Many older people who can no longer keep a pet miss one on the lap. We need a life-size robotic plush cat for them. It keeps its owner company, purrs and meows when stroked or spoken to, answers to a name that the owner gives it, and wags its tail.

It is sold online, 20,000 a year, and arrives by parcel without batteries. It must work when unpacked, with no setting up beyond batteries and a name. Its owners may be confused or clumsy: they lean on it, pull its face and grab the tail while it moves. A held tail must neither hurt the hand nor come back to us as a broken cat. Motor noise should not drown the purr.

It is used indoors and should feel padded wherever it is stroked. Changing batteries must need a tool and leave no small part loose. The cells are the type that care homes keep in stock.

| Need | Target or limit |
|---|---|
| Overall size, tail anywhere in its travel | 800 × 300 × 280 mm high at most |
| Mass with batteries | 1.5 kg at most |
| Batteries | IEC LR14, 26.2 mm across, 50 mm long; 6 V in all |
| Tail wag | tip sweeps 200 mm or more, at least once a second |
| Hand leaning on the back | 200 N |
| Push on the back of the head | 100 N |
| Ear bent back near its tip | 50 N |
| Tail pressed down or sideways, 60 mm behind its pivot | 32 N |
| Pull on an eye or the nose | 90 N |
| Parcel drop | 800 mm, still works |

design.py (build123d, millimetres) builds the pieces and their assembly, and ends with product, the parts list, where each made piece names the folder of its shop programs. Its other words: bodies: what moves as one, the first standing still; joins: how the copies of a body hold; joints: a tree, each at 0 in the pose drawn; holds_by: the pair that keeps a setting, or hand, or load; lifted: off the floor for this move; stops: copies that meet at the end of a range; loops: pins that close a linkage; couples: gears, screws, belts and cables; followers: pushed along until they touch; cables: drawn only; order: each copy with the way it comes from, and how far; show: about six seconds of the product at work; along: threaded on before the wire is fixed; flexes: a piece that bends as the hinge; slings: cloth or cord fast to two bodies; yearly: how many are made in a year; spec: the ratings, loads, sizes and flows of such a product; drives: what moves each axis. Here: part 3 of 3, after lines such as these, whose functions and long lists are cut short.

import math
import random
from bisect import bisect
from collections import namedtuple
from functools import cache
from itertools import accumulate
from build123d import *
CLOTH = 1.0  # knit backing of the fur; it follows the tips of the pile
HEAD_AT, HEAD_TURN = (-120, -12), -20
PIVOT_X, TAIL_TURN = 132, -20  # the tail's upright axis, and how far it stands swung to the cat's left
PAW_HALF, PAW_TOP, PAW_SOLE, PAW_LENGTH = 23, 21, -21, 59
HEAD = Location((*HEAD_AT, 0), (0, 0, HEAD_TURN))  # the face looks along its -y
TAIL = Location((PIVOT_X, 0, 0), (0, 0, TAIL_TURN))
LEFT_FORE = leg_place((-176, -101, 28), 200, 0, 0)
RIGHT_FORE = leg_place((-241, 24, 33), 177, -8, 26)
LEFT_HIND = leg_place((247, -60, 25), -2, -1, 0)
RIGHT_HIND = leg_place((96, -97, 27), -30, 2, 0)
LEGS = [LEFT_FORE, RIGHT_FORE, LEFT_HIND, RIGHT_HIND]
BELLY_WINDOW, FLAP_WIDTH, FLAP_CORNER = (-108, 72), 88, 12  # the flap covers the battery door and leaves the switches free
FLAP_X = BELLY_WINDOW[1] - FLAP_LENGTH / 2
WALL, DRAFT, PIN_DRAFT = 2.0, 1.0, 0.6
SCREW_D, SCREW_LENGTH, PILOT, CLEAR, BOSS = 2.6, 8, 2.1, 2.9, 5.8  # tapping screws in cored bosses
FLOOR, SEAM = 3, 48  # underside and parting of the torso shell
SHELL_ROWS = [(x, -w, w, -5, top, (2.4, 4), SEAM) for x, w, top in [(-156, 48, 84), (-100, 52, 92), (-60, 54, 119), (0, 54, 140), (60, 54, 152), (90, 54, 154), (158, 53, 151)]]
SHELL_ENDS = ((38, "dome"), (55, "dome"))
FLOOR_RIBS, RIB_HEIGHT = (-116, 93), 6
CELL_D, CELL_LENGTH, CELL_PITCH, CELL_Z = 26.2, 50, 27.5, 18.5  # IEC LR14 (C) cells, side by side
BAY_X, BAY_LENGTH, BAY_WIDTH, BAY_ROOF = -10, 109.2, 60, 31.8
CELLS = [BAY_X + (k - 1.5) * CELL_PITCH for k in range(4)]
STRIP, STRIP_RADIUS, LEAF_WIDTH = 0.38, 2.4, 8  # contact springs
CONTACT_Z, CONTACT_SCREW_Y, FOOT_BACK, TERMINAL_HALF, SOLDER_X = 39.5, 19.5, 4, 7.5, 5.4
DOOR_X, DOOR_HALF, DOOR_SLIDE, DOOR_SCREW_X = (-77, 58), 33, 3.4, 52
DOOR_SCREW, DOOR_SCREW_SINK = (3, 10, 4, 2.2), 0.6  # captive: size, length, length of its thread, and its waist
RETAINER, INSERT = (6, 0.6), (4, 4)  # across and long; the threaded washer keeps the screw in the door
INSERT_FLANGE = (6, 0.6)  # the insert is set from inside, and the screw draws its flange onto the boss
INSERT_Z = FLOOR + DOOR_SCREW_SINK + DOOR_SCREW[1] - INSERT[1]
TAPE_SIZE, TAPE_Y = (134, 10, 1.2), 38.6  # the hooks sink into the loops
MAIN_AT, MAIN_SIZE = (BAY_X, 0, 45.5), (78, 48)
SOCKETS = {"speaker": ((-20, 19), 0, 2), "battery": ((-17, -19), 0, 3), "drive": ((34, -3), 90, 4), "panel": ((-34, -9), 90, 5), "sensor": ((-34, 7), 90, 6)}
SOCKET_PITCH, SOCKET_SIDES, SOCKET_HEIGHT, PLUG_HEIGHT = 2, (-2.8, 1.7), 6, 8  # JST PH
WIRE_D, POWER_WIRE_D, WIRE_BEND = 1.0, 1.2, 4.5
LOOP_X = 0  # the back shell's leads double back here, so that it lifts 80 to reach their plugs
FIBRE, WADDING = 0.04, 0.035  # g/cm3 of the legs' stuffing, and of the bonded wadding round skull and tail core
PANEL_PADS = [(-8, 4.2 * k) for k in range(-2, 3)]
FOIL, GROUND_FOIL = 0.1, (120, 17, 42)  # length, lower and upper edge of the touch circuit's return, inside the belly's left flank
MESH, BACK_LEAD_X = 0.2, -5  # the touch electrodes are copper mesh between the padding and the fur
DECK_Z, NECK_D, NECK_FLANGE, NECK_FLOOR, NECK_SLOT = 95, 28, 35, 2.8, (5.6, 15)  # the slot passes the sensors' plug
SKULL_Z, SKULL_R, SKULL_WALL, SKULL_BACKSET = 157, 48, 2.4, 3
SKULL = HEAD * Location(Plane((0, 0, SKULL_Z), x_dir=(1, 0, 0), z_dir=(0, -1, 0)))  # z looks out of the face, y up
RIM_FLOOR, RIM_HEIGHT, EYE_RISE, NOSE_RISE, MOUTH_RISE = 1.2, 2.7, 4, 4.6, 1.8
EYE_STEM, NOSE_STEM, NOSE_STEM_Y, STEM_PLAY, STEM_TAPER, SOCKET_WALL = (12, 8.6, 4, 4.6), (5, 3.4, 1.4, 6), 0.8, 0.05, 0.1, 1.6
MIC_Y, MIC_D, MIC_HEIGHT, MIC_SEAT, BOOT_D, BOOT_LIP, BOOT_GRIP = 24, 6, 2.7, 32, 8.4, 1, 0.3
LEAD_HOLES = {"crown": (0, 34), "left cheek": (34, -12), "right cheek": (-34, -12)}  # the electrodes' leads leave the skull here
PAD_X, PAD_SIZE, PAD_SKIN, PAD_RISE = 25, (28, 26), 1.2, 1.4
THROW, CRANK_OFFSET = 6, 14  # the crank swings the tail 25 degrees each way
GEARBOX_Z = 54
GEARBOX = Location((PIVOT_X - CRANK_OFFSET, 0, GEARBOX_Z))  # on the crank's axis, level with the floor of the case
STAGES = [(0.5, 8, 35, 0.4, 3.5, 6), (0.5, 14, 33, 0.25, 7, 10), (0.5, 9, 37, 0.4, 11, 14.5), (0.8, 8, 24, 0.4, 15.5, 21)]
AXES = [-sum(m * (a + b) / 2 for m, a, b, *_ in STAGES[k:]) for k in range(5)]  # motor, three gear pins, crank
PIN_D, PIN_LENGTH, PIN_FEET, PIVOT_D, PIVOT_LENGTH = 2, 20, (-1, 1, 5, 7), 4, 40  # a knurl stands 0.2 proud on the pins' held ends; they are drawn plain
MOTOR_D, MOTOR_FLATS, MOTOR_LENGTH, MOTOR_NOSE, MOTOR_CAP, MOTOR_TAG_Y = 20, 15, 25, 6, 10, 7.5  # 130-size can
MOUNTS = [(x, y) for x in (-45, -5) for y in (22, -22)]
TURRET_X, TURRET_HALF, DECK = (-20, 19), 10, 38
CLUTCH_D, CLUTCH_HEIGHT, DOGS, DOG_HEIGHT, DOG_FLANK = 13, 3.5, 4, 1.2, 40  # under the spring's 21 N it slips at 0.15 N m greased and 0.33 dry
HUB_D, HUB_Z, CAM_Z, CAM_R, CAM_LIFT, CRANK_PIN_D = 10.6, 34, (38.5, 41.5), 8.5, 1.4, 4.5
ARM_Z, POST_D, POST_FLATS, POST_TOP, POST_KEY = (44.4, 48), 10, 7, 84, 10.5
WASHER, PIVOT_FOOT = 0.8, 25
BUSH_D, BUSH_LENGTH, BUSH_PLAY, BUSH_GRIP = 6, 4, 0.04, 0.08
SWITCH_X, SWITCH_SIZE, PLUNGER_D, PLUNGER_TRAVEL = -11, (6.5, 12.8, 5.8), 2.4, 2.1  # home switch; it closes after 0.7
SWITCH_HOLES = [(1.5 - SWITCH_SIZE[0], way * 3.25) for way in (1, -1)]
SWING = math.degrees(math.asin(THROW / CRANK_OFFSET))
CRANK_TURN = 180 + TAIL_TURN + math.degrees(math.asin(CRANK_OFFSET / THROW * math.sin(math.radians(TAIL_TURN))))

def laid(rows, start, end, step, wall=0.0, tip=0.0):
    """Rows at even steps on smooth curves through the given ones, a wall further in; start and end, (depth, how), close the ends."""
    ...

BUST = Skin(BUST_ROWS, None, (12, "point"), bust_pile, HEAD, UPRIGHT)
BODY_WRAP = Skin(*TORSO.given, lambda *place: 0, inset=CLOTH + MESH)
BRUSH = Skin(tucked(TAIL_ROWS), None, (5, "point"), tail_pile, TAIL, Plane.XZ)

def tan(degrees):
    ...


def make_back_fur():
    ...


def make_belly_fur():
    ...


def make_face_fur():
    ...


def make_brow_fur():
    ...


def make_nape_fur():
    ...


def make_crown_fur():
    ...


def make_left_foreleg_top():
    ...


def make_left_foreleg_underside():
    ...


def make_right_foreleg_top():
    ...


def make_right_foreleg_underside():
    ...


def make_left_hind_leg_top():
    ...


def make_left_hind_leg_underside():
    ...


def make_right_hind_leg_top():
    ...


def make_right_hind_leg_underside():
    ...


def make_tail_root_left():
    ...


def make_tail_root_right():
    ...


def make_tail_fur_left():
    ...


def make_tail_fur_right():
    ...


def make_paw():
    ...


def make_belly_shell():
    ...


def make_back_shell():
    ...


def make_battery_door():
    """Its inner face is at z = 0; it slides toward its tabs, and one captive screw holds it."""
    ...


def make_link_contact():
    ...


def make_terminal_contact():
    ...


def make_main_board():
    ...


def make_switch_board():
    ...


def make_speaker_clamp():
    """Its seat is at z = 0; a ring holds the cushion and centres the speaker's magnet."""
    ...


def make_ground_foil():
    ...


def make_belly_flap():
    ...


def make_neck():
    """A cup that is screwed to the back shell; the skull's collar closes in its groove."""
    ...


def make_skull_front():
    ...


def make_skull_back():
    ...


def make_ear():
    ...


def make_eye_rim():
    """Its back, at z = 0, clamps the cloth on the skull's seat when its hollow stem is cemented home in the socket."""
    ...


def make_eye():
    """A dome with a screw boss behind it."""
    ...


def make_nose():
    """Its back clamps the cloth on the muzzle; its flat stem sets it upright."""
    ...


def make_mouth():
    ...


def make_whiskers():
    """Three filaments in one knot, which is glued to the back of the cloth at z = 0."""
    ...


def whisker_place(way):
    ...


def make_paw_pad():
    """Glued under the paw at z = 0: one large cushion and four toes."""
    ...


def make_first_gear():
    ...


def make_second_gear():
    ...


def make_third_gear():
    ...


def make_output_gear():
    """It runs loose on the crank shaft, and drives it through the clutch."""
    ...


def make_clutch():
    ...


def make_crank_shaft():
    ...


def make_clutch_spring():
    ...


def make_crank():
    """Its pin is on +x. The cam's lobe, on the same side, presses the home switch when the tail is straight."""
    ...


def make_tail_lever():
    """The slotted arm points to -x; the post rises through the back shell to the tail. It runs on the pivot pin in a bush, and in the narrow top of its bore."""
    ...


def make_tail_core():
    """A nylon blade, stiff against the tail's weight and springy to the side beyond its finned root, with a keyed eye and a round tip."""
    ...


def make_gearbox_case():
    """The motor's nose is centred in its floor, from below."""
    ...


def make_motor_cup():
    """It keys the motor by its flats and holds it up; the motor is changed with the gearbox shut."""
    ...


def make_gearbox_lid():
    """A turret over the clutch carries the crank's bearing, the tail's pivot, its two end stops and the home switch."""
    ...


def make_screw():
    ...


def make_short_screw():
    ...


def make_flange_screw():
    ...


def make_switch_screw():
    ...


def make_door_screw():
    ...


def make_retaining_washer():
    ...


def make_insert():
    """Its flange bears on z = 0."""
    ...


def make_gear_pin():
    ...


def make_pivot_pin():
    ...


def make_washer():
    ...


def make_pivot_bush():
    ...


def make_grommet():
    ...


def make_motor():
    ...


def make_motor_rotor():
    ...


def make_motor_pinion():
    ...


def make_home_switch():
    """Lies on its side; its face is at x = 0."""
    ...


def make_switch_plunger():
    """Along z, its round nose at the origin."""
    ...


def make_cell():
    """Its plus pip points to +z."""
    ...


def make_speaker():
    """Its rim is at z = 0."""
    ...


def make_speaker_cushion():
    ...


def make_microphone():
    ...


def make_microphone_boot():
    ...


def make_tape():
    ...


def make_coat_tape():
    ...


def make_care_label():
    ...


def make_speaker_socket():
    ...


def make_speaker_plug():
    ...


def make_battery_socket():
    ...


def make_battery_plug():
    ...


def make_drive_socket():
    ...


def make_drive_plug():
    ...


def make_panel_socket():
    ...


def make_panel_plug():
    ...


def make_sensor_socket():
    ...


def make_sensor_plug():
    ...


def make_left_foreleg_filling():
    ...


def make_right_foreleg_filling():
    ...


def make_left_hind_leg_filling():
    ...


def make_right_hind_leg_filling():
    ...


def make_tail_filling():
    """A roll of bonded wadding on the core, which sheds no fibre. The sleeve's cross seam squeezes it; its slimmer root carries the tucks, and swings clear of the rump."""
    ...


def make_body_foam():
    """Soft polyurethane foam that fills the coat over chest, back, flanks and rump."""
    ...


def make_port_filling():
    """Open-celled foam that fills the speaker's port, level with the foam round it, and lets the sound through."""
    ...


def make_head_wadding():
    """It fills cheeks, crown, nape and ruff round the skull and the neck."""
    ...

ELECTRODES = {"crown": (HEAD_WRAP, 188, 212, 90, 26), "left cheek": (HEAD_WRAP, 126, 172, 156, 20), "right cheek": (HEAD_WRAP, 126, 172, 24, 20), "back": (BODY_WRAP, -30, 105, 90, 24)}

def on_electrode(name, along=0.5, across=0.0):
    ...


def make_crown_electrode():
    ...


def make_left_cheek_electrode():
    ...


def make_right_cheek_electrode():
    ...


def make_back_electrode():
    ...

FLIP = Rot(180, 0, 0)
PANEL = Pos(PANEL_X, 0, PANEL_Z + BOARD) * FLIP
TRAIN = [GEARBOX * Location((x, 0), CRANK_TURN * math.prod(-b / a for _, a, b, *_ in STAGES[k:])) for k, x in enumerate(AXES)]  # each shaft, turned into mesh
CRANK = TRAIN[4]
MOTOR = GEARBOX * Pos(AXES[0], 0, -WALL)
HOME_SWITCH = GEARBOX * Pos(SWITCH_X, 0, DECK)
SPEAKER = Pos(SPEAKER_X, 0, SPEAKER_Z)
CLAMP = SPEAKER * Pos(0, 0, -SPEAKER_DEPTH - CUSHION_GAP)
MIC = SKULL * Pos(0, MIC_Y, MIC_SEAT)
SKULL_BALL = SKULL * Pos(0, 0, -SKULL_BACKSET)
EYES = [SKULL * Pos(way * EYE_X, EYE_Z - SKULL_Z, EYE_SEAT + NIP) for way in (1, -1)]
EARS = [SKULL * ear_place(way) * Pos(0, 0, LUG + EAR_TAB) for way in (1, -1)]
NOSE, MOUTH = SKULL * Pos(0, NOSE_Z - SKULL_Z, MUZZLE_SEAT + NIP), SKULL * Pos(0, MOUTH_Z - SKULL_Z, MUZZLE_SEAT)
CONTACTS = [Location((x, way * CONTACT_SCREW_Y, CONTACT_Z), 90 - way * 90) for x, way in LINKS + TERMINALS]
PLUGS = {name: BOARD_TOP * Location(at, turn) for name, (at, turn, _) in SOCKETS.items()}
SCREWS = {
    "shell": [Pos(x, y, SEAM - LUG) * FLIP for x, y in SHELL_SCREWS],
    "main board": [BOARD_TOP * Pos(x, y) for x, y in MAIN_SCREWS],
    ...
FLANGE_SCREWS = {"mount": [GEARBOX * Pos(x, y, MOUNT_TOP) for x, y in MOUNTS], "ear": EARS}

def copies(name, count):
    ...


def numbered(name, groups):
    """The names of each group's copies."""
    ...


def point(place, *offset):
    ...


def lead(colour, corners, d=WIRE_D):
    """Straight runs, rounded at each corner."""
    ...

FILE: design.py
def from_plug(name, pin, z):
    """Out of a plug and up to z."""
    start = point(PLUGS[name], SOCKET_PITCH * (pin - (SOCKETS[name][2] - 1) / 2), 0, SOCKET_HEIGHT)
    return [start, (*start[:2], z)]


def onto(end, z):
    """From the height z straight to a terminal."""
    return [(*end[:2], z), end]


def to_head(pin):
    """Through a service loop, under the speaker, up the neck and into the skull."""
    start, top = from_plug("sensor", pin, 62)
    return [start, top, *((LOOP_X, top[1], z) for z in (62, 74)), *(point(HEAD, 0, SOCKET_PITCH * (pin - 2), z) for z in (74, SKULL_Z - 25))]


def to_speaker(pin):
    tag = point(SPEAKER, -13, 6 * pin - 3, -3.7)
    return [*from_plug("speaker", pin, 79), *((LOOP_X + 14, 12 + 3 * pin, z) for z in (79, 90)), *onto(tag, 90)]


def to_electrode(name):
    """Out through the skull, and through the wadding to the back of the mesh."""
    return [*(point(SKULL, *LEAD_HOLES[name], z) for z in (12, 38)), tuple(on_electrode(name))]


def to_microphone(way):
    return [point(MIC, way * 1.4, 0, z) for z in (-22, -BOOT_LIP - MIC_HEIGHT)]


def to_back_electrode():
    start, end = ELECTRODES["back"][1:3]
    return [(LOOP_X + 40, 0, 100), (LOOP_X + 40, 0, 112), *onto(tuple(on_electrode("back", (BACK_LEAD_X - start) / (end - start))), 112)]


def to_ground_foil():
    z = sum(GROUND_FOIL[1:]) / 2
    x, wall, _, floor, _, _, below, _ = min(laid(SHELL_ROWS, *SHELL_ENDS, 1, WALL), key=lambda r: abs(r[0]))
    depth = (SEAM - z) / (SEAM - floor)
    y = (wall + (SEAM - z) * tan(1.5)) * (1 - depth ** below) ** (1 / below) + FOIL
    return [(x, y + 2 * WIRE_BEND, 58), (x, y + 2 * WIRE_BEND, z), (x, y, z)]


def to_motor(way):
    """Down between the battery bay and the gearbox, and up to the motor's tag."""
    tag, x = point(MOTOR, 0, way * MOTOR_TAG_Y, -MOTOR_LENGTH - 4), BAY_X + BAY_LENGTH / 2 + 7
    return [(x, tag[1], 64), (x, tag[1], tag[2] - 6), *onto(tag, tag[2] - 6)]


def leads():
    home = [point(HOME_SWITCH, -SWITCH_SIZE[0] - 3, y, SWITCH_SIZE[2] / 2) for y in (-5, 5)]
    pair = list(enumerate(("red", "black")))
    return [
        *(lead(c, from_plug("battery", k, 61) + onto(point(CONTACTS[3 + k], (1 - 2 * k) * SOLDER_X, 0, STRIP / 2), 61), POWER_WIRE_D) for k, c in pair),
        *(lead(c, from_plug("drive", k, 64) + to_motor(2 * k - 1), POWER_WIRE_D) for k, c in pair),
        *(lead("yellow", [*from_plug("drive", 2 + k, end[2]), (end[0] - 30, *end[1:]), end]) for k, end in enumerate(home)),
        *(lead(c, to_speaker(k)) for k, c in pair),
        *(lead(c, from_plug("panel", k, 66) + onto(point(PANEL, *PANEL_PADS[4 - k], 0), 66), POWER_WIRE_D) for k, c in enumerate(("red", "orange", "black", "green", "blue"))),
        lead("green", from_plug("battery", 2, 58) + to_ground_foil()),
        lead("white", from_plug("sensor", 5, 100) + to_back_electrode()),
        *(lead(c, to_head(k) + to_microphone(1 - 2 * k)) for k, c in pair),
        *(lead("white", to_head(2 + k) + to_electrode(name)) for k, name in enumerate(LEAD_HOLES)),
    ]


if __name__ == "__main__":
    screw, flange_screw, gear_pin, grommet, cell, tape = make_screw(), make_flange_screw(), make_gear_pin(), make_grommet(), make_cell(), make_tape()
    short_screw, link_contact, terminal_contact, whiskers = make_short_screw(), make_link_contact(), make_terminal_contact(), make_whiskers()
    switch_screw, coat_tape = make_switch_screw(), make_coat_tape()
    paw, paw_pad, ear, eye, eye_rim = make_paw(), make_paw_pad(), make_ear(), make_eye(), make_eye_rim()
    assembly = Compound(children=[
        Location() * make_belly_shell(),  # Belly shell-1
        Location() * make_back_shell(),  # Back shell-1
        Pos(0, 0, FLOOR + WALL) * make_battery_door(),  # Battery door-1
        Pos(DOOR_SCREW_X, 0, INSERT_Z + INSERT[1]) * make_insert(),  # Insert-1
        Pos(DOOR_SCREW_X, 0, FLOOR + WALL) * make_retaining_washer(),  # Retaining washer-1
        Pos(DOOR_SCREW_X, 0, FLOOR + DOOR_SCREW_SINK) * FLIP * make_door_screw(),  # Door screw-1
        *[place * link_contact for place in CONTACTS[:3]],  # Link contact
        *[place * terminal_contact for place in CONTACTS[3:]],  # Terminal contact
        *[place * Pos(0, 0, STRIP) * short_screw for place in CONTACTS],  # Short screw
        *[Pos(x, 0, CELL_Z) * Rot(90 * (-1) ** k, 0, 0) * cell for k, x in enumerate(CELLS)],  # Cell
        Pos(MAIN_AT) * make_main_board(),  # Main board-1
        PANEL * make_switch_board(),  # Switch board-1
        PLUGS["speaker"] * make_speaker_socket(),  # Speaker socket-1
        PLUGS["speaker"] * make_speaker_plug(),  # Speaker plug-1
        PLUGS["battery"] * make_battery_socket(),  # Battery socket-1
        PLUGS["battery"] * make_battery_plug(),  # Battery plug-1
        PLUGS["drive"] * make_drive_socket(),  # Drive socket-1
        PLUGS["drive"] * make_drive_plug(),  # Drive plug-1
        PLUGS["panel"] * make_panel_socket(),  # Panel socket-1
        PLUGS["panel"] * make_panel_plug(),  # Panel plug-1
        PLUGS["sensor"] * make_sensor_socket(),  # Sensor socket-1
        PLUGS["sensor"] * make_sensor_plug(),  # Sensor plug-1
        SPEAKER * make_speaker(),  # Speaker-1
        CLAMP * make_speaker_cushion(),  # Speaker cushion-1
        CLAMP * make_speaker_clamp(),  # Speaker clamp-1
        Location() * make_ground_foil(),  # Ground foil-1
        GEARBOX * make_gearbox_case(),  # Gearbox case-1
        GEARBOX * make_gearbox_lid(),  # Gearbox lid-1
        *[GEARBOX * Pos(x, y) * grommet for x, y in MOUNTS],  # Grommet
        GEARBOX * make_motor_cup(),  # Motor cup-1
        MOTOR * make_motor(),  # Motor-1
        TRAIN[0] * Pos(0, 0, -WALL) * make_motor_rotor(),  # Motor rotor-1
        TRAIN[0] * make_motor_pinion(),  # Motor pinion-1
        *[GEARBOX * Pos(x, 0, z) * gear_pin for x, z in zip(AXES[1:], PIN_FEET)],  # Gear pin
        TRAIN[1] * make_first_gear(),  # First gear-1
        TRAIN[2] * make_second_gear(),  # Second gear-1
        TRAIN[3] * make_third_gear(),  # Third gear-1
        CRANK * make_output_gear(),  # Output gear-1
        CRANK * make_clutch(),  # Clutch-1
        CRANK * make_crank_shaft(),  # Crank shaft-1
        GEARBOX * Pos(0, 0, STAGES[3][5] + CLUTCH_HEIGHT) * make_clutch_spring(),  # Clutch spring-1
        CRANK * make_crank(),  # Crank-1
        HOME_SWITCH * make_home_switch(),  # Home switch-1
        *[HOME_SWITCH * Pos(x, y, SWITCH_SIZE[2]) * switch_screw for x, y in SWITCH_HOLES],  # Switch screw
        GEARBOX * Pos(-CAM_R, 0, DECK + SWITCH_SIZE[2] / 2 - 0.8) * Rot(0, 90, 0) * make_switch_plunger(),  # Switch plunger-1
        GEARBOX * Pos(CRANK_OFFSET, 0, PIVOT_FOOT) * make_pivot_pin(),  # Pivot pin-1
        GEARBOX * Pos(CRANK_OFFSET, 0, ARM_Z[0] - WASHER) * make_washer(),  # Washer-1
        TAIL * Pos(0, 0, GEARBOX_Z) * make_tail_lever(),  # Tail lever-1
        TAIL * Pos(0, 0, GEARBOX_Z + ARM_Z[0]) * make_pivot_bush(),  # Pivot bush-1
        TAIL * make_tail_core(),  # Tail core-1
        HEAD * Pos(0, 0, DECK_Z) * make_neck(),  # Neck-1
        SKULL * make_skull_front(),  # Skull front-1
        SKULL * Rot(0, 180, 0) * make_skull_back(),  # Skull back-1
        *[place * FLIP * ear for place in EARS],  # Ear
        *[place * eye_rim for place in EYES],  # Eye rim
        *[place * Pos(0, 0, RIM_FLOOR) * eye for place in EYES],  # Eye
        NOSE * make_nose(),  # Nose-1
        MOUTH * make_mouth(),  # Mouth-1
        MIC * make_microphone(),  # Microphone-1
        MIC * make_microphone_boot(),  # Microphone boot-1
        *[place * screw for places in SCREWS.values() for place in places],  # Screw
        *[place * flange_screw for places in FLANGE_SCREWS.values() for place in places],  # Flange screw
        Location() * make_body_foam(),  # Body foam-1
        Location() * make_port_filling(),  # Port filling-1
        Location() * make_head_wadding(),  # Head wadding-1
        Location() * make_crown_electrode(),  # Crown electrode-1
        Location() * make_left_cheek_electrode(),  # Left cheek electrode-1
        Location() * make_right_cheek_electrode(),  # Right cheek electrode-1
        Location() * make_back_electrode(),  # Back electrode-1
        Location() * make_left_foreleg_filling(),  # Left foreleg filling-1
        Location() * make_right_foreleg_filling(),  # Right foreleg filling-1
        Location() * make_left_hind_leg_filling(),  # Left hind leg filling-1
        Location() * make_right_hind_leg_filling(),  # Right hind leg filling-1
        TAIL * make_tail_filling(),  # Tail filling-1
        Location() * make_back_fur(),  # Back fur-1
        Location() * make_belly_fur(),  # Belly fur-1
        *[Pos(x, 0, CLOTH) * coat_tape for x in FLOOR_RIBS],  # Coat tape
        Pos(FLAP_X, 0) * make_belly_flap(),  # Belly flap-1
        *[Pos(FLAP_X, way * TAPE_Y, FLOOR - TAPE_SIZE[2]) * tape for way in (1, -1)],  # Hook tape
        *[Pos(FLAP_X, way * TAPE_Y, CLOTH) * tape for way in (1, -1)],  # Loop tape
        Pos(FLAP_X + 45, 0, CLOTH) * make_care_label(),  # Care label-1
        BUST.frame.location * make_face_fur(),  # Face fur-1
        BUST.frame.location * make_brow_fur(),  # Brow fur-1
        BUST.frame.location * make_nape_fur(),  # Nape fur-1
        BUST.frame.location * make_crown_fur(),  # Crown fur-1
        LEFT_FORE * make_left_foreleg_top(),  # Left foreleg top-1
        LEFT_FORE * make_left_foreleg_underside(),  # Left foreleg underside-1
        RIGHT_FORE * make_right_foreleg_top(),  # Right foreleg top-1
        RIGHT_FORE * make_right_foreleg_underside(),  # Right foreleg underside-1
        LEFT_HIND * make_left_hind_leg_top(),  # Left hind leg top-1
        LEFT_HIND * make_left_hind_leg_underside(),  # Left hind leg underside-1
        RIGHT_HIND * make_right_hind_leg_top(),  # Right hind leg top-1
        RIGHT_HIND * make_right_hind_leg_underside(),  # Right hind leg underside-1
        BRUSH.frame.location * make_tail_root_left(),  # Tail root left-1
        BRUSH.frame.location * make_tail_root_right(),  # Tail root right-1
        BRUSH.frame.location * make_tail_fur_left(),  # Tail fur left-1
        BRUSH.frame.location * make_tail_fur_right(),  # Tail fur right-1
        *[leg * paw for leg in LEGS],  # Paw
        *[leg * Pos(PAD_X, 0, PAW_SOLE) * paw_pad for leg in LEGS],  # Paw pad
        *[whisker_place(way) * whiskers for way in (1, -1)],  # Whiskers
    ])

GREY, WHITE, HIDDEN = "#a3a3a9 fabric", "#f2f1ee fabric", "#e9e4d6 plastic"

UP, DOWN, FORWARD = [0, 0, 1], [0, 0, -1], point(Rot(0, 0, HEAD_TURN), 0, -1, 0)
BACKWARD = [-v for v in FORWARD]
SCREW, FLANGE_SCREW = numbered("Screw", SCREWS), numbered("Flange screw", FLANGE_SCREWS)
LIMBS = ["Left foreleg", "Right foreleg", "Left hind leg", "Right hind leg"]
GEARS = ["Motor pinion", "First gear", "Second gear", "Third gear", "Output gear"]
SHAFTS = ["rotor", "first gear", "second gear", "third gear", "crank"]
SIDES = ["left", "right"]
PLUG_NAMES = [name.capitalize() for name in SOCKETS]
TOUCH = {f"{name.capitalize()} electrode": "Body foam" if wrap is BODY_WRAP else "Head wadding" for name, (wrap, *_) in ELECTRODES.items()}
TAIL_RANGE = [round(way * SWING - TAIL_TURN, 1) for way in (-1, 1)]
HOME_TURN = 180 - CRANK_TURN


def made(material, finish, *names, **more):
    return {name: {"folder": name.lower().replace(" ", "_"), "material": material, "finish": finish, **more} for name in names}


def bought(name, material, finish, grams, **more):
    return {"bought": name, "material": material, "finish": finish, "grams": grams, **more}


def fibre(litres):
    grams = round(litres * 1000 * FIBRE)
    return bought(f"polyester staple fibre, {grams} g", "felt", WHITE, grams)


def wadding(litres):
    grams = round(litres * 1000 * WADDING)
    return bought(f"thermally bonded polyester wadding off the roll, {grams} g", "felt", WHITE, grams)


def m3(male, start, end):
    return [{"male": male, "d": DOOR_SCREW[0], "pitch": 0.5, "from": [0, 0, start], "to": [0, 0, end]}]


def put(names, way=None, travel=30, **more):
    return {"put": [names] if isinstance(names, str) else names, **({"from": way, "travel": travel} if way else {}), **more}


def sew(name, *others):
    return [[f"{name}-1", f"{other}-1", "sew"] for other in others]


def limb_group(k):
    """A leg is sewn and stuffed aside; the coat closes its root."""
    limb, place = LIMBS[k], Location((0, 0, 0), LEGS[k].orientation)
    return {"group": limb.lower(), "steps": [
        put(f"{limb} underside-1"), put(f"{limb} filling-1", point(place, 0, 0, 1), 100), put(f"{limb} top-1", point(place, 0, 0, 1), 100),
        put(f"Paw-{k + 1}", point(place, 1, 0, 0), 70), put(f"Paw pad-{k + 1}", point(place, 0, 0, -1))]}


product = {
    "name": "Robotic plush companion cat",
    "yearly": 20000,
    "pieces": {
        # Each panel ends at its line of stitches: the 6 mm allowances, which lie turned in against the padding, are not drawn
        **made("fabric", GREY, "Back fur", "Brow fur", "Nape fur", "Crown fur", "Left foreleg top", "Left foreleg underside", "Right foreleg top", "Left hind leg top",
               "Left hind leg underside", "Right hind leg top", "Right hind leg underside", "Tail root left", "Tail root right", "Tail fur left", "Tail fur right"),
        **made("fabric", WHITE, "Belly fur", "Belly flap", "Face fur", "Right foreleg underside", "Paw"),
        **made("foam", WHITE, "Body foam"),
        **made("ABS", HIDDEN, "Belly shell", "Back shell", "Battery door", "Speaker clamp", "Neck", "Skull front", "Skull back", "Gearbox case", "Motor cup"),
        **made("PVC", "#c9909f plastic", "Ear"),
        **made("PVC", "#d9929c plastic", "Nose", "Paw pad"),
        **made("PVC", "#a8565c plastic", "Mouth"),
        **made("ABS", "#2b2020 plastic", "Eye rim"),
        **made("PS", "#263344 plastic", "Eye"),
        **made("acetal (POM)", "white plastic", "First gear", "Third gear", "Clutch", "Crank"),
        **made("PA6", "#e8e0c8 plastic", "Gearbox lid", "Second gear", "Output gear", "Crank shaft", "Tail lever", "Tail core"),
        **made("spring steel", "nickel", "Link contact", "Terminal contact", flexible=True),
        **made("spring steel", "steel", "Clutch spring"),
        **made("FR4", "green plastic", "Main board", "Switch board"),
        "Screw": {"bought": "TAPPING 2.6x8"},
        "Short screw": {"bought": "TAPPING 2.6x6"},
        "Flange screw": bought("flange head tapping screw 2.6 x 10", "steel", "zinc steel", 0.7, threads=[{"male": True, "d": SCREW_D, "pitch": -1, "from": [0, 0, 0], "to": [0, 0, -10]}]),
        "Switch screw": {"bought": "TAPPING 2x10"},
        "Washer": {"bought": "ISO7089 M4"},
        "Door screw": bought("captive pan head screw M3 x 10, 4 of thread on a waisted shank", "steel", "zinc steel", 0.7, threads=m3(True, DOOR_SCREW[2] - DOOR_SCREW[1], -DOOR_SCREW[1])),
        "Retaining washer": bought("threaded retaining washer for a captive screw M3, 6 x 0.6", "steel", "steel", 0.1, threads=m3(False, 0, -RETAINER[1])),
        "Insert": bought("knurled heat-set insert M3 x 4, for a hole of 4, with a flange 6 x 0.6", "brass", "brass", 0.3, threads=m3(False, INSERT_FLANGE[1], -INSERT[1])),
        "Gear pin": bought(f"steel pin {PIN_D} x {PIN_LENGTH}, one end knurled", "steel", "steel", 0.5),
        "Pivot pin": bought(f"steel pin {PIVOT_D} x {PIVOT_LENGTH}, one end knurled", "steel", "steel", 1.2),
        "Pivot bush": bought(f"oiled sintered bronze bush {PIVOT_D} x {BUSH_D} x {BUSH_LENGTH}", "sintered bronze", "bronze", 0.4),
        "Grommet": bought("anti-vibration grommet 10.5 x 6", "rubber", "black rubber", 0.4),
        "Motor": bought("brushed DC motor, 130 size, 6 V 0.8 A stall", "steel", "zinc steel", 11),
        "Motor rotor": bought("brushed DC motor, 130 size, 6 V 0.8 A stall", "steel", "steel", 7),
        "Motor pinion": bought("motor pinion, 8 teeth, module 0.5", "brass", "brass", 0.5),
        "Home switch": bought("subminiature limit switch, 2.1 mm travel, 30 V 0.1 A", "plastic", "black plastic", 0.6),
        "Switch plunger": bought("subminiature limit switch, 2.1 mm travel, 30 V 0.1 A", "plastic", "red plastic", 0.03),
        "Cell": bought("battery, alkaline cell LR14 (size C), 1.5 V", "steel", "nickel", 67),
        "Speaker": bought("speaker 36 mm, 8 ohm 1 W", "steel", "zinc steel", 9),
        "Speaker cushion": bought("self-adhesive foam disc 16 x 2", "foam", "black rubber", 0.05),
        "Port filling": bought("reticulated polyurethane foam disc 30 x 16", "foam", WHITE, 0.3),
        "Microphone": bought("electret microphone 6 mm", "aluminium", "aluminium", 0.2),
        "Microphone boot": bought("rubber holder for a 6 mm microphone", "rubber", "black rubber", 0.2),
        **{f"{name.capitalize()} socket": bought(f"JST B{ways}B-PH-K header, {ways} ways, 2 A", "PA6", "white plastic", round(0.06 * ways, 2)) for name, (_, _, ways) in SOCKETS.items()},
        **{f"{name.capitalize()} plug": bought(f"JST PHR-{ways} plug, {ways} ways, 2 A", "PA6", "white plastic", round(0.07 * ways, 2)) for name, (_, _, ways) in SOCKETS.items()},
        **{name: bought("self-adhesive knitted copper mesh tape, 50 mm", "copper", "copper", 2 if wrap == "Body foam" else 0.6, flexible=True) for name, wrap in TOUCH.items()},
        "Ground foil": bought("self-adhesive copper foil tape, 25 mm", "copper", "copper", 1.7, flexible=True),
        "Hook tape": bought("self-adhesive nylon hook tape, 10 mm", "fabric", WHITE, 0.6),
        "Loop tape": bought("nylon loop tape, 10 mm", "fabric", WHITE, 0.5),
        "Coat tape": bought("double-sided foam tape 10 x 2", "foam", WHITE, 0.1),
        "Care label": bought("woven polyester care label", "fabric", WHITE, 0.1),
        "Whiskers": bought("knotted nylon filament 0.3", "PA6", "white plastic", 0.04, flexible=True),
        **{f"{limb} filling": fibre(litres) for limb, litres in zip(LIMBS, (0.31, 0.2, 0.34, 0.13))},
        "Tail filling": wadding(0.34),
        "Head wadding": wadding(0.75),
    },
    "bodies": {
        "frame": ["Belly shell-1"],
        "tail": ["Tail lever-1", "Pivot bush-1", "Tail core-1", *SCREW["tail"], "Tail filling-1", *(f"Tail {panel} {side}-1" for panel in ("root", "fur") for side in SIDES)],
        "crank": ["Crank-1", "Crank shaft-1", "Output gear-1", "Clutch-1", "Clutch spring-1", *SCREW["crank"]],
        **{shaft: [f"{gear}-1"] for shaft, gear in zip(SHAFTS[1:4], GEARS[1:4])},
        "rotor": ["Motor rotor-1", "Motor pinion-1"],
        "plunger": ["Switch plunger-1"],
        "flap": ["Belly flap-1", "Care label-1", *copies("Loop tape", 2)],
    },
    "joins": [
        *([pin, "Gearbox case-1", "press"] for pin in copies("Gear pin", 4)),
        ["Gearbox lid-1", "Pivot pin-1", "overmould"],
        ["Motor pinion-1", "Motor rotor-1", "press"],
        ["Pivot bush-1", "Tail lever-1", "press"],
        ["Insert-1", "Belly shell-1", "press"],  # knurled, and melted in
        ["Speaker cushion-1", "Speaker clamp-1", "glue"],
        ["Microphone-1", "Microphone boot-1", "press"],
        ["Microphone boot-1", "Skull front-1", "press"],
        ["Retaining washer-1", "Battery door-1", "press"],
        *([name, "Skull front-1", "glue"] for name in (*copies("Eye rim", 2), "Nose-1", "Mouth-1")),  # solvent cement in the sockets
        ["Ground foil-1", "Belly shell-1", "glue"],
        *([f"{name}-1", f"{wrap}-1", "glue"] for name, wrap in TOUCH.items()),
        *([f"{name} socket-1", "Main board-1", "solder"] for name in PLUG_NAMES),
        *([f"{name} plug-1", f"{name} socket-1", "press"] for name in PLUG_NAMES),  # friction locks
        *([tape, "Belly shell-1", "glue"] for tape in copies("Hook tape", 2)),
        *([tape, name, "glue"] for tape in copies("Coat tape", 2) for name in ("Belly shell-1", "Belly fur-1")),
        *([tape, "Belly flap-1", "sew"] for tape in (*copies("Loop tape", 2), "Care label-1")),
        ["Body foam-1", "Back shell-1", "glue"],
        ["Port filling-1", "Body foam-1", "glue"],  # round its edge, clear of the sound holes
        *(["Head wadding-1", f"Skull {half}-1", "glue"] for half in ("front", "back")),
        *sew("Belly fur", "Back fur", "Belly flap"),
        *sew("Face fur", "Back fur", "Brow fur", "Nape fur"),
        *sew("Nape fur", "Back fur", "Brow fur"),
        *sew("Crown fur", "Brow fur", "Nape fur"),
        *([f"{panel} fur-1", "Skull front-1", "glue"] for panel in ("Face", "Brow")),  # flat on the muzzle and the eye seats, under the rims and the nose
        *([tuft, "Face fur-1", "glue"] for tuft in copies("Whiskers", 2)),
        *(seam for limb in LIMBS for seam in sew(f"{limb} top", f"{limb} underside", "Back fur") + sew(f"{limb} underside", "Belly fur", "Back fur")),
        *sew("Face fur", "Left foreleg top", "Right foreleg top", "Right foreleg underside"),
        *sew("Nape fur", "Right foreleg top"),
        *(seam for side in ("top", "underside") for seam in sew(f"Right hind leg {side}", f"Left hind leg {side}")),
        *([f"{limb} {side}-1", f"Paw-{k + 1}", "sew"] for k, limb in enumerate(LIMBS) for side in ("top", "underside")),
        *([f"Paw pad-{k + 1}", f"Paw-{k + 1}", "glue"] for k in range(4)),
        *sew("Tail fur left", "Tail fur right"),
        *sew("Tail root left", "Tail root right"),
        *(seam for side in SIDES for seam in sew(f"Tail root {side}", f"Tail fur {side}", "Back fur")),
        ["Tail filling-1", "Tail core-1", "glue"],
    ],
    "joints": [
        {"name": "tail", "type": "hinge", "on": "frame", "moves": "tail", "at": point(TAIL, 0, 0, GEARBOX_Z + ARM_Z[1]), "axis": UP, "range": TAIL_RANGE},
        *({"name": shaft, "type": "hinge", "on": "frame", "moves": shaft, "at": point(GEARBOX, x, 0, z), "axis": UP} for shaft, x, z in zip(SHAFTS, AXES, (-12, 7, 11, 16, 24))),
        {"name": "plunger", "type": "slide", "on": "frame", "moves": "plunger", "at": point(HOME_SWITCH, 0, 0, SWITCH_SIZE[2] / 2 - 0.8), "axis": [-1, 0, 0], "range": [0, PLUNGER_TRAVEL]},
        {"name": "flap", "type": "hinge", "on": "frame", "moves": "flap", "at": [BELLY_WINDOW[1], 0, 0], "axis": [0, -1, 0], "range": [0, 150],
         "flexes": "Belly flap-1", "lifted": True, "holds_by": ["Loop tape-1", "Hook tape-1"]},
    ],
    "stops": [{"joint": "tail", "at": at, "between": ["Tail lever-1", "Gearbox lid-1"]} for at in TAIL_RANGE],
    "loops": [{"between": ["tail", "crank"], "type": "slot", "at": point(CRANK, THROW, 0, sum(ARM_Z) / 2), "axis": UP, "along": point(Rot(0, 0, TAIL_TURN), 1, 0, 0)}],
    "couples": [{"follows": SHAFTS[k], "drive": SHAFTS[k + 1], "ratio": -STAGES[k][2] / STAGES[k][1], "between": [f"{GEARS[k]}-1", f"{GEARS[k + 1]}-1"]} for k in (3, 2, 1, 0)],
    # The tucks in the sleeve's root open on one flank and close on the other; the cloth is never taut
    "slings": [[f"Tail root {side}-1", "tail", "frame"] for side in SIDES],
    "followers": [{"joint": "plunger", "between": ["Switch plunger-1", "Crank-1"], "toward": -1}],
    # The crank runs free at 85 rpm and at 70 under the rated load. After the losses in cells, fuses and four meshes the motor stalls there at 0.28 N m;
    # the greased clutch slips at the peak, and if a dry one holds, the motor is cut off as below
    "drives": [{"joint": "crank", "by": ["Motor-1", "Motor rotor-1"], "rated": 0.05, "peak": 0.15, "speed": 420}],
    # Rails: 6 V from four C cells, through a 1.1 A resettable fuse, the 3 A power switch and a reverse-polarity MOSFET; 1.3 A at most.
    #   3.3 V from the 1 A TLV761 regulator, for the controller, flash, touch chip, microphone and amplifier; 0.45 A at the sound's peaks.
    # Tail motor: MOSFET H-bridge on 6 V (4 A; the motor runs on 0.18 A and stalls at 0.65), ways 1 and 2 of the "drive" plug. Home switch: controller input, ways 3 and 4.
    #   The controller stops the motor when the home switch is silent for 3 s; behind that, a resettable fuse in the motor's line holds 0.25 A and trips at 0.5.
    # Speaker: PAM8302 amplifier, "speaker" plug. Microphone: transistor stage on a filtered supply, and the controller's ADC, ways 1 and 2 of the "sensor" plug.
    # Touch electrodes: AT42QT1070; crown, cheeks and back on ways 3 to 6 of the "sensor" plug. Their return is the ground foil, on way 3 of the "battery" plug.
    # Power switch and the two setting buttons: "panel" plug. The power switch cuts the drive; there is no brake and no stop button.
    # A dab of hot melt relieves each lead beside its solder joint and in each hole that it passes; the dabs are not drawn
    "cables": leads(),
    "order": [
        put("Belly shell-1"),
        put("Insert-1", UP),
        put("Ground foil-1", [0, 1, 0], 10),
        put(copies("Link contact", 3) + copies("Terminal contact", 2), UP, 60),
        put(copies("Short screw", 5), UP),
        put("Switch board-1", UP, 60),
        put(SCREW["switch board"], UP, 60),
        {"group": "controller", "steps": [put("Main board-1"), put([f"{name} socket-1" for name in PLUG_NAMES], UP)]},
        put("@controller", UP),
        put(SCREW["main board"], UP),
        {"group": "motor", "steps": [put(["Motor-1", "Motor rotor-1"]), put("Motor pinion-1", UP)]},
        {"group": "lid", "steps": [put("Pivot pin-1"), put("Gearbox lid-1", DOWN)]},  # the two leave the mould as one
        {"group": "lever", "steps": [put("Tail lever-1"), put("Pivot bush-1", DOWN)]},
        {"group": "tail drive", "steps": [  # gears, dogs, cam and slot are greased as they go in
            put("Gearbox case-1"), put(copies("Grommet", 4), UP), put(copies("Gear pin", 4), UP, 40), put("@motor", DOWN), put("Motor cup-1", DOWN), put(SCREW["motor"], DOWN),
            *(put(f"{name}-1", UP, 40) for name in ("First gear", "Second gear", "Third gear", "Crank shaft", "Output gear", "Clutch", "Clutch spring")),
            put("@lid", UP, 50), put(SCREW["gearbox"], UP), put("Crank-1", UP), put(SCREW["crank"], UP),
            put(["Home switch-1", "Switch plunger-1"], UP), put(copies("Switch screw", 2), UP), put("Washer-1", UP), put("@lever", UP)]},
        put("@tail drive", UP, 60),
        put(FLANGE_SCREW["mount"], UP),
        {"group": "face", "steps": [put("Skull front-1"), put("Microphone boot-1", BACKWARD, 50), put("Microphone-1", BACKWARD, 50)]},
        {"group": "clamp", "steps": [put("Speaker clamp-1"), put("Speaker cushion-1", UP)]},
        {"group": "back", "steps": [
            put("Back shell-1"), put("Speaker-1", DOWN, 60), put("@clamp", DOWN, 60), put(SCREW["speaker"], DOWN, 60), put("Body foam-1", UP, 130), put("Port filling-1", UP),
            put("Neck-1", UP), put(SCREW["neck"], UP), put("Skull back-1", BACKWARD, 25), put("@face", FORWARD, 60), put(SCREW["jaw"], FORWARD, 60),
            put(copies("Ear", 2), FORWARD, 60), put(FLANGE_SCREW["ear"], FORWARD, 60)]},
        put([f"{name} plug-1" for name in PLUG_NAMES], UP),
        put("@back", UP, 100),
        put(SCREW["shell"], DOWN, 60),
        put("Tail core-1", UP),
        put(SCREW["tail"], UP),
        put(copies("Cell", 4), DOWN, 40),
        {"group": "door", "steps": [put("Battery door-1"), put("Retaining washer-1", UP)]},
        put("@door", path=[[DOOR_SLIDE, 0, 0], [0, 0, -20]]),
        put("Door screw-1", DOWN),  # it is turned through the retaining washer, and stays in the door from then on
        put(copies("Hook tape", 2) + copies("Coat tape", 2), DOWN),
        *(put(f"{name}-1", in_place="wound") for name in ("Head wadding", "Tail filling")),
        put("Back electrode-1", UP),
        put("Crown electrode-1", [*FORWARD[:2], 1]),
        *(put(f"{side.capitalize()} cheek electrode-1", point(Rot(0, 0, HEAD_TURN), way, 0, 0)) for side, way in zip(SIDES, (1, -1))),  # the bare cat is now tested
        # The whole coat is machine-sewn aside, inside out and empty, and then turned; it is listed right side out
        {"group": "hood", "steps": [put("Face fur-1"), put(copies("Whiskers", 2), in_place="threaded"), put("Brow fur-1", FORWARD), put("Nape fur-1", BACKWARD), put("Crown fur-1", UP)]},
        {"group": "sleeve", "steps": [
            put("Tail root left-1"), put("Tail fur left-1", point(Rot(0, 0, TAIL_TURN), 1, 0, 0)), *(put(f"Tail {panel} right-1", point(Rot(0, 0, TAIL_TURN), 0, 1, 0)) for panel in ("root", "fur"))]},
        {"group": "taped flap", "steps": [put("Belly flap-1"), put([*copies("Loop tape", 2), "Care label-1"], UP)]},
        *(limb_group(k) for k in range(4)),
        {"group": "coat", "steps": [
            put("Back fur-1"), put("@hood", [-1, -1, 2], 150), put("@sleeve", point(Rot(0, 0, TAIL_TURN), 1, 0, 0), 100), put("Belly fur-1", DOWN), put("@taped flap", DOWN),
            *(put(f"@{limb.lower()}", way, 200) for limb, way in zip(LIMBS, ([0, -1, 0], [-1, 0, 0], [1, -1, 0], [0, -1, 0])))]},
        # It is drawn over tail, head and body through the right flank's belly seam: the one seam that is closed by hand
        put("@coat", along="Body foam-1"),
        {"group": "left eye", "steps": [put("Eye rim-1"), put("Eye-1", FORWARD), put(SCREW["eye"][0], BACKWARD)]},
        {"group": "right eye", "steps": [put("Eye rim-2"), put("Eye-2", FORWARD), put(SCREW["eye"][1], BACKWARD)]},
        *(put(f"@{side} eye", FORWARD) for side in SIDES),
        put(["Nose-1", "Mouth-1"], FORWARD),
    ],
    "show": [
        {"move": {"crank": round(HOME_TURN, 1)}, "seconds": 1},
        {"move": {"crank": round(HOME_TURN + 720, 1)}, "seconds": 3.5, "steady": True},
        {"move": {"crank": 1080}, "seconds": 1.5},
    ],
    "spec": {"size": [700, 200, 250], "grams": 900 + 4 * 67, "volts": 6,
             "loads": [  # a hand leans on the back, pushes the head and an ear, presses the tail's root down and against its stop, and pulls at an eye and the nose
                 {"on": "Back shell-1", "newtons": 200, "way": DOWN, "at": [60, 0, 152]},
                 {"on": "Skull back-1", "newtons": 100, "way": FORWARD, "at": point(SKULL_BALL, 0, 0, 2 * SKULL_BACKSET - SKULL_R)},
                 {"on": "Ear-1", "newtons": 50, "way": BACKWARD, "at": point(EARS[0], 33, 0, -4)},
                 {"on": "Tail core-1", "newtons": 32, "way": DOWN, "at": point(TAIL, 60, 0, 126)},
                 {"on": "Tail core-1", "newtons": 32, "way": point(Rot(0, 0, TAIL_TURN), 0, -1, 0), "at": point(TAIL, 60, 0, 122)},
                 {"on": "Eye rim-1", "newtons": 90, "way": FORWARD, "at": point(EYES[0], 0, 0, RIM_FLOOR)},
                 {"on": "Nose-1", "newtons": 90, "way": FORWARD, "at": point(NOSE, 0, NOSE_STEM_Y, NOSE_RISE)}]},
}
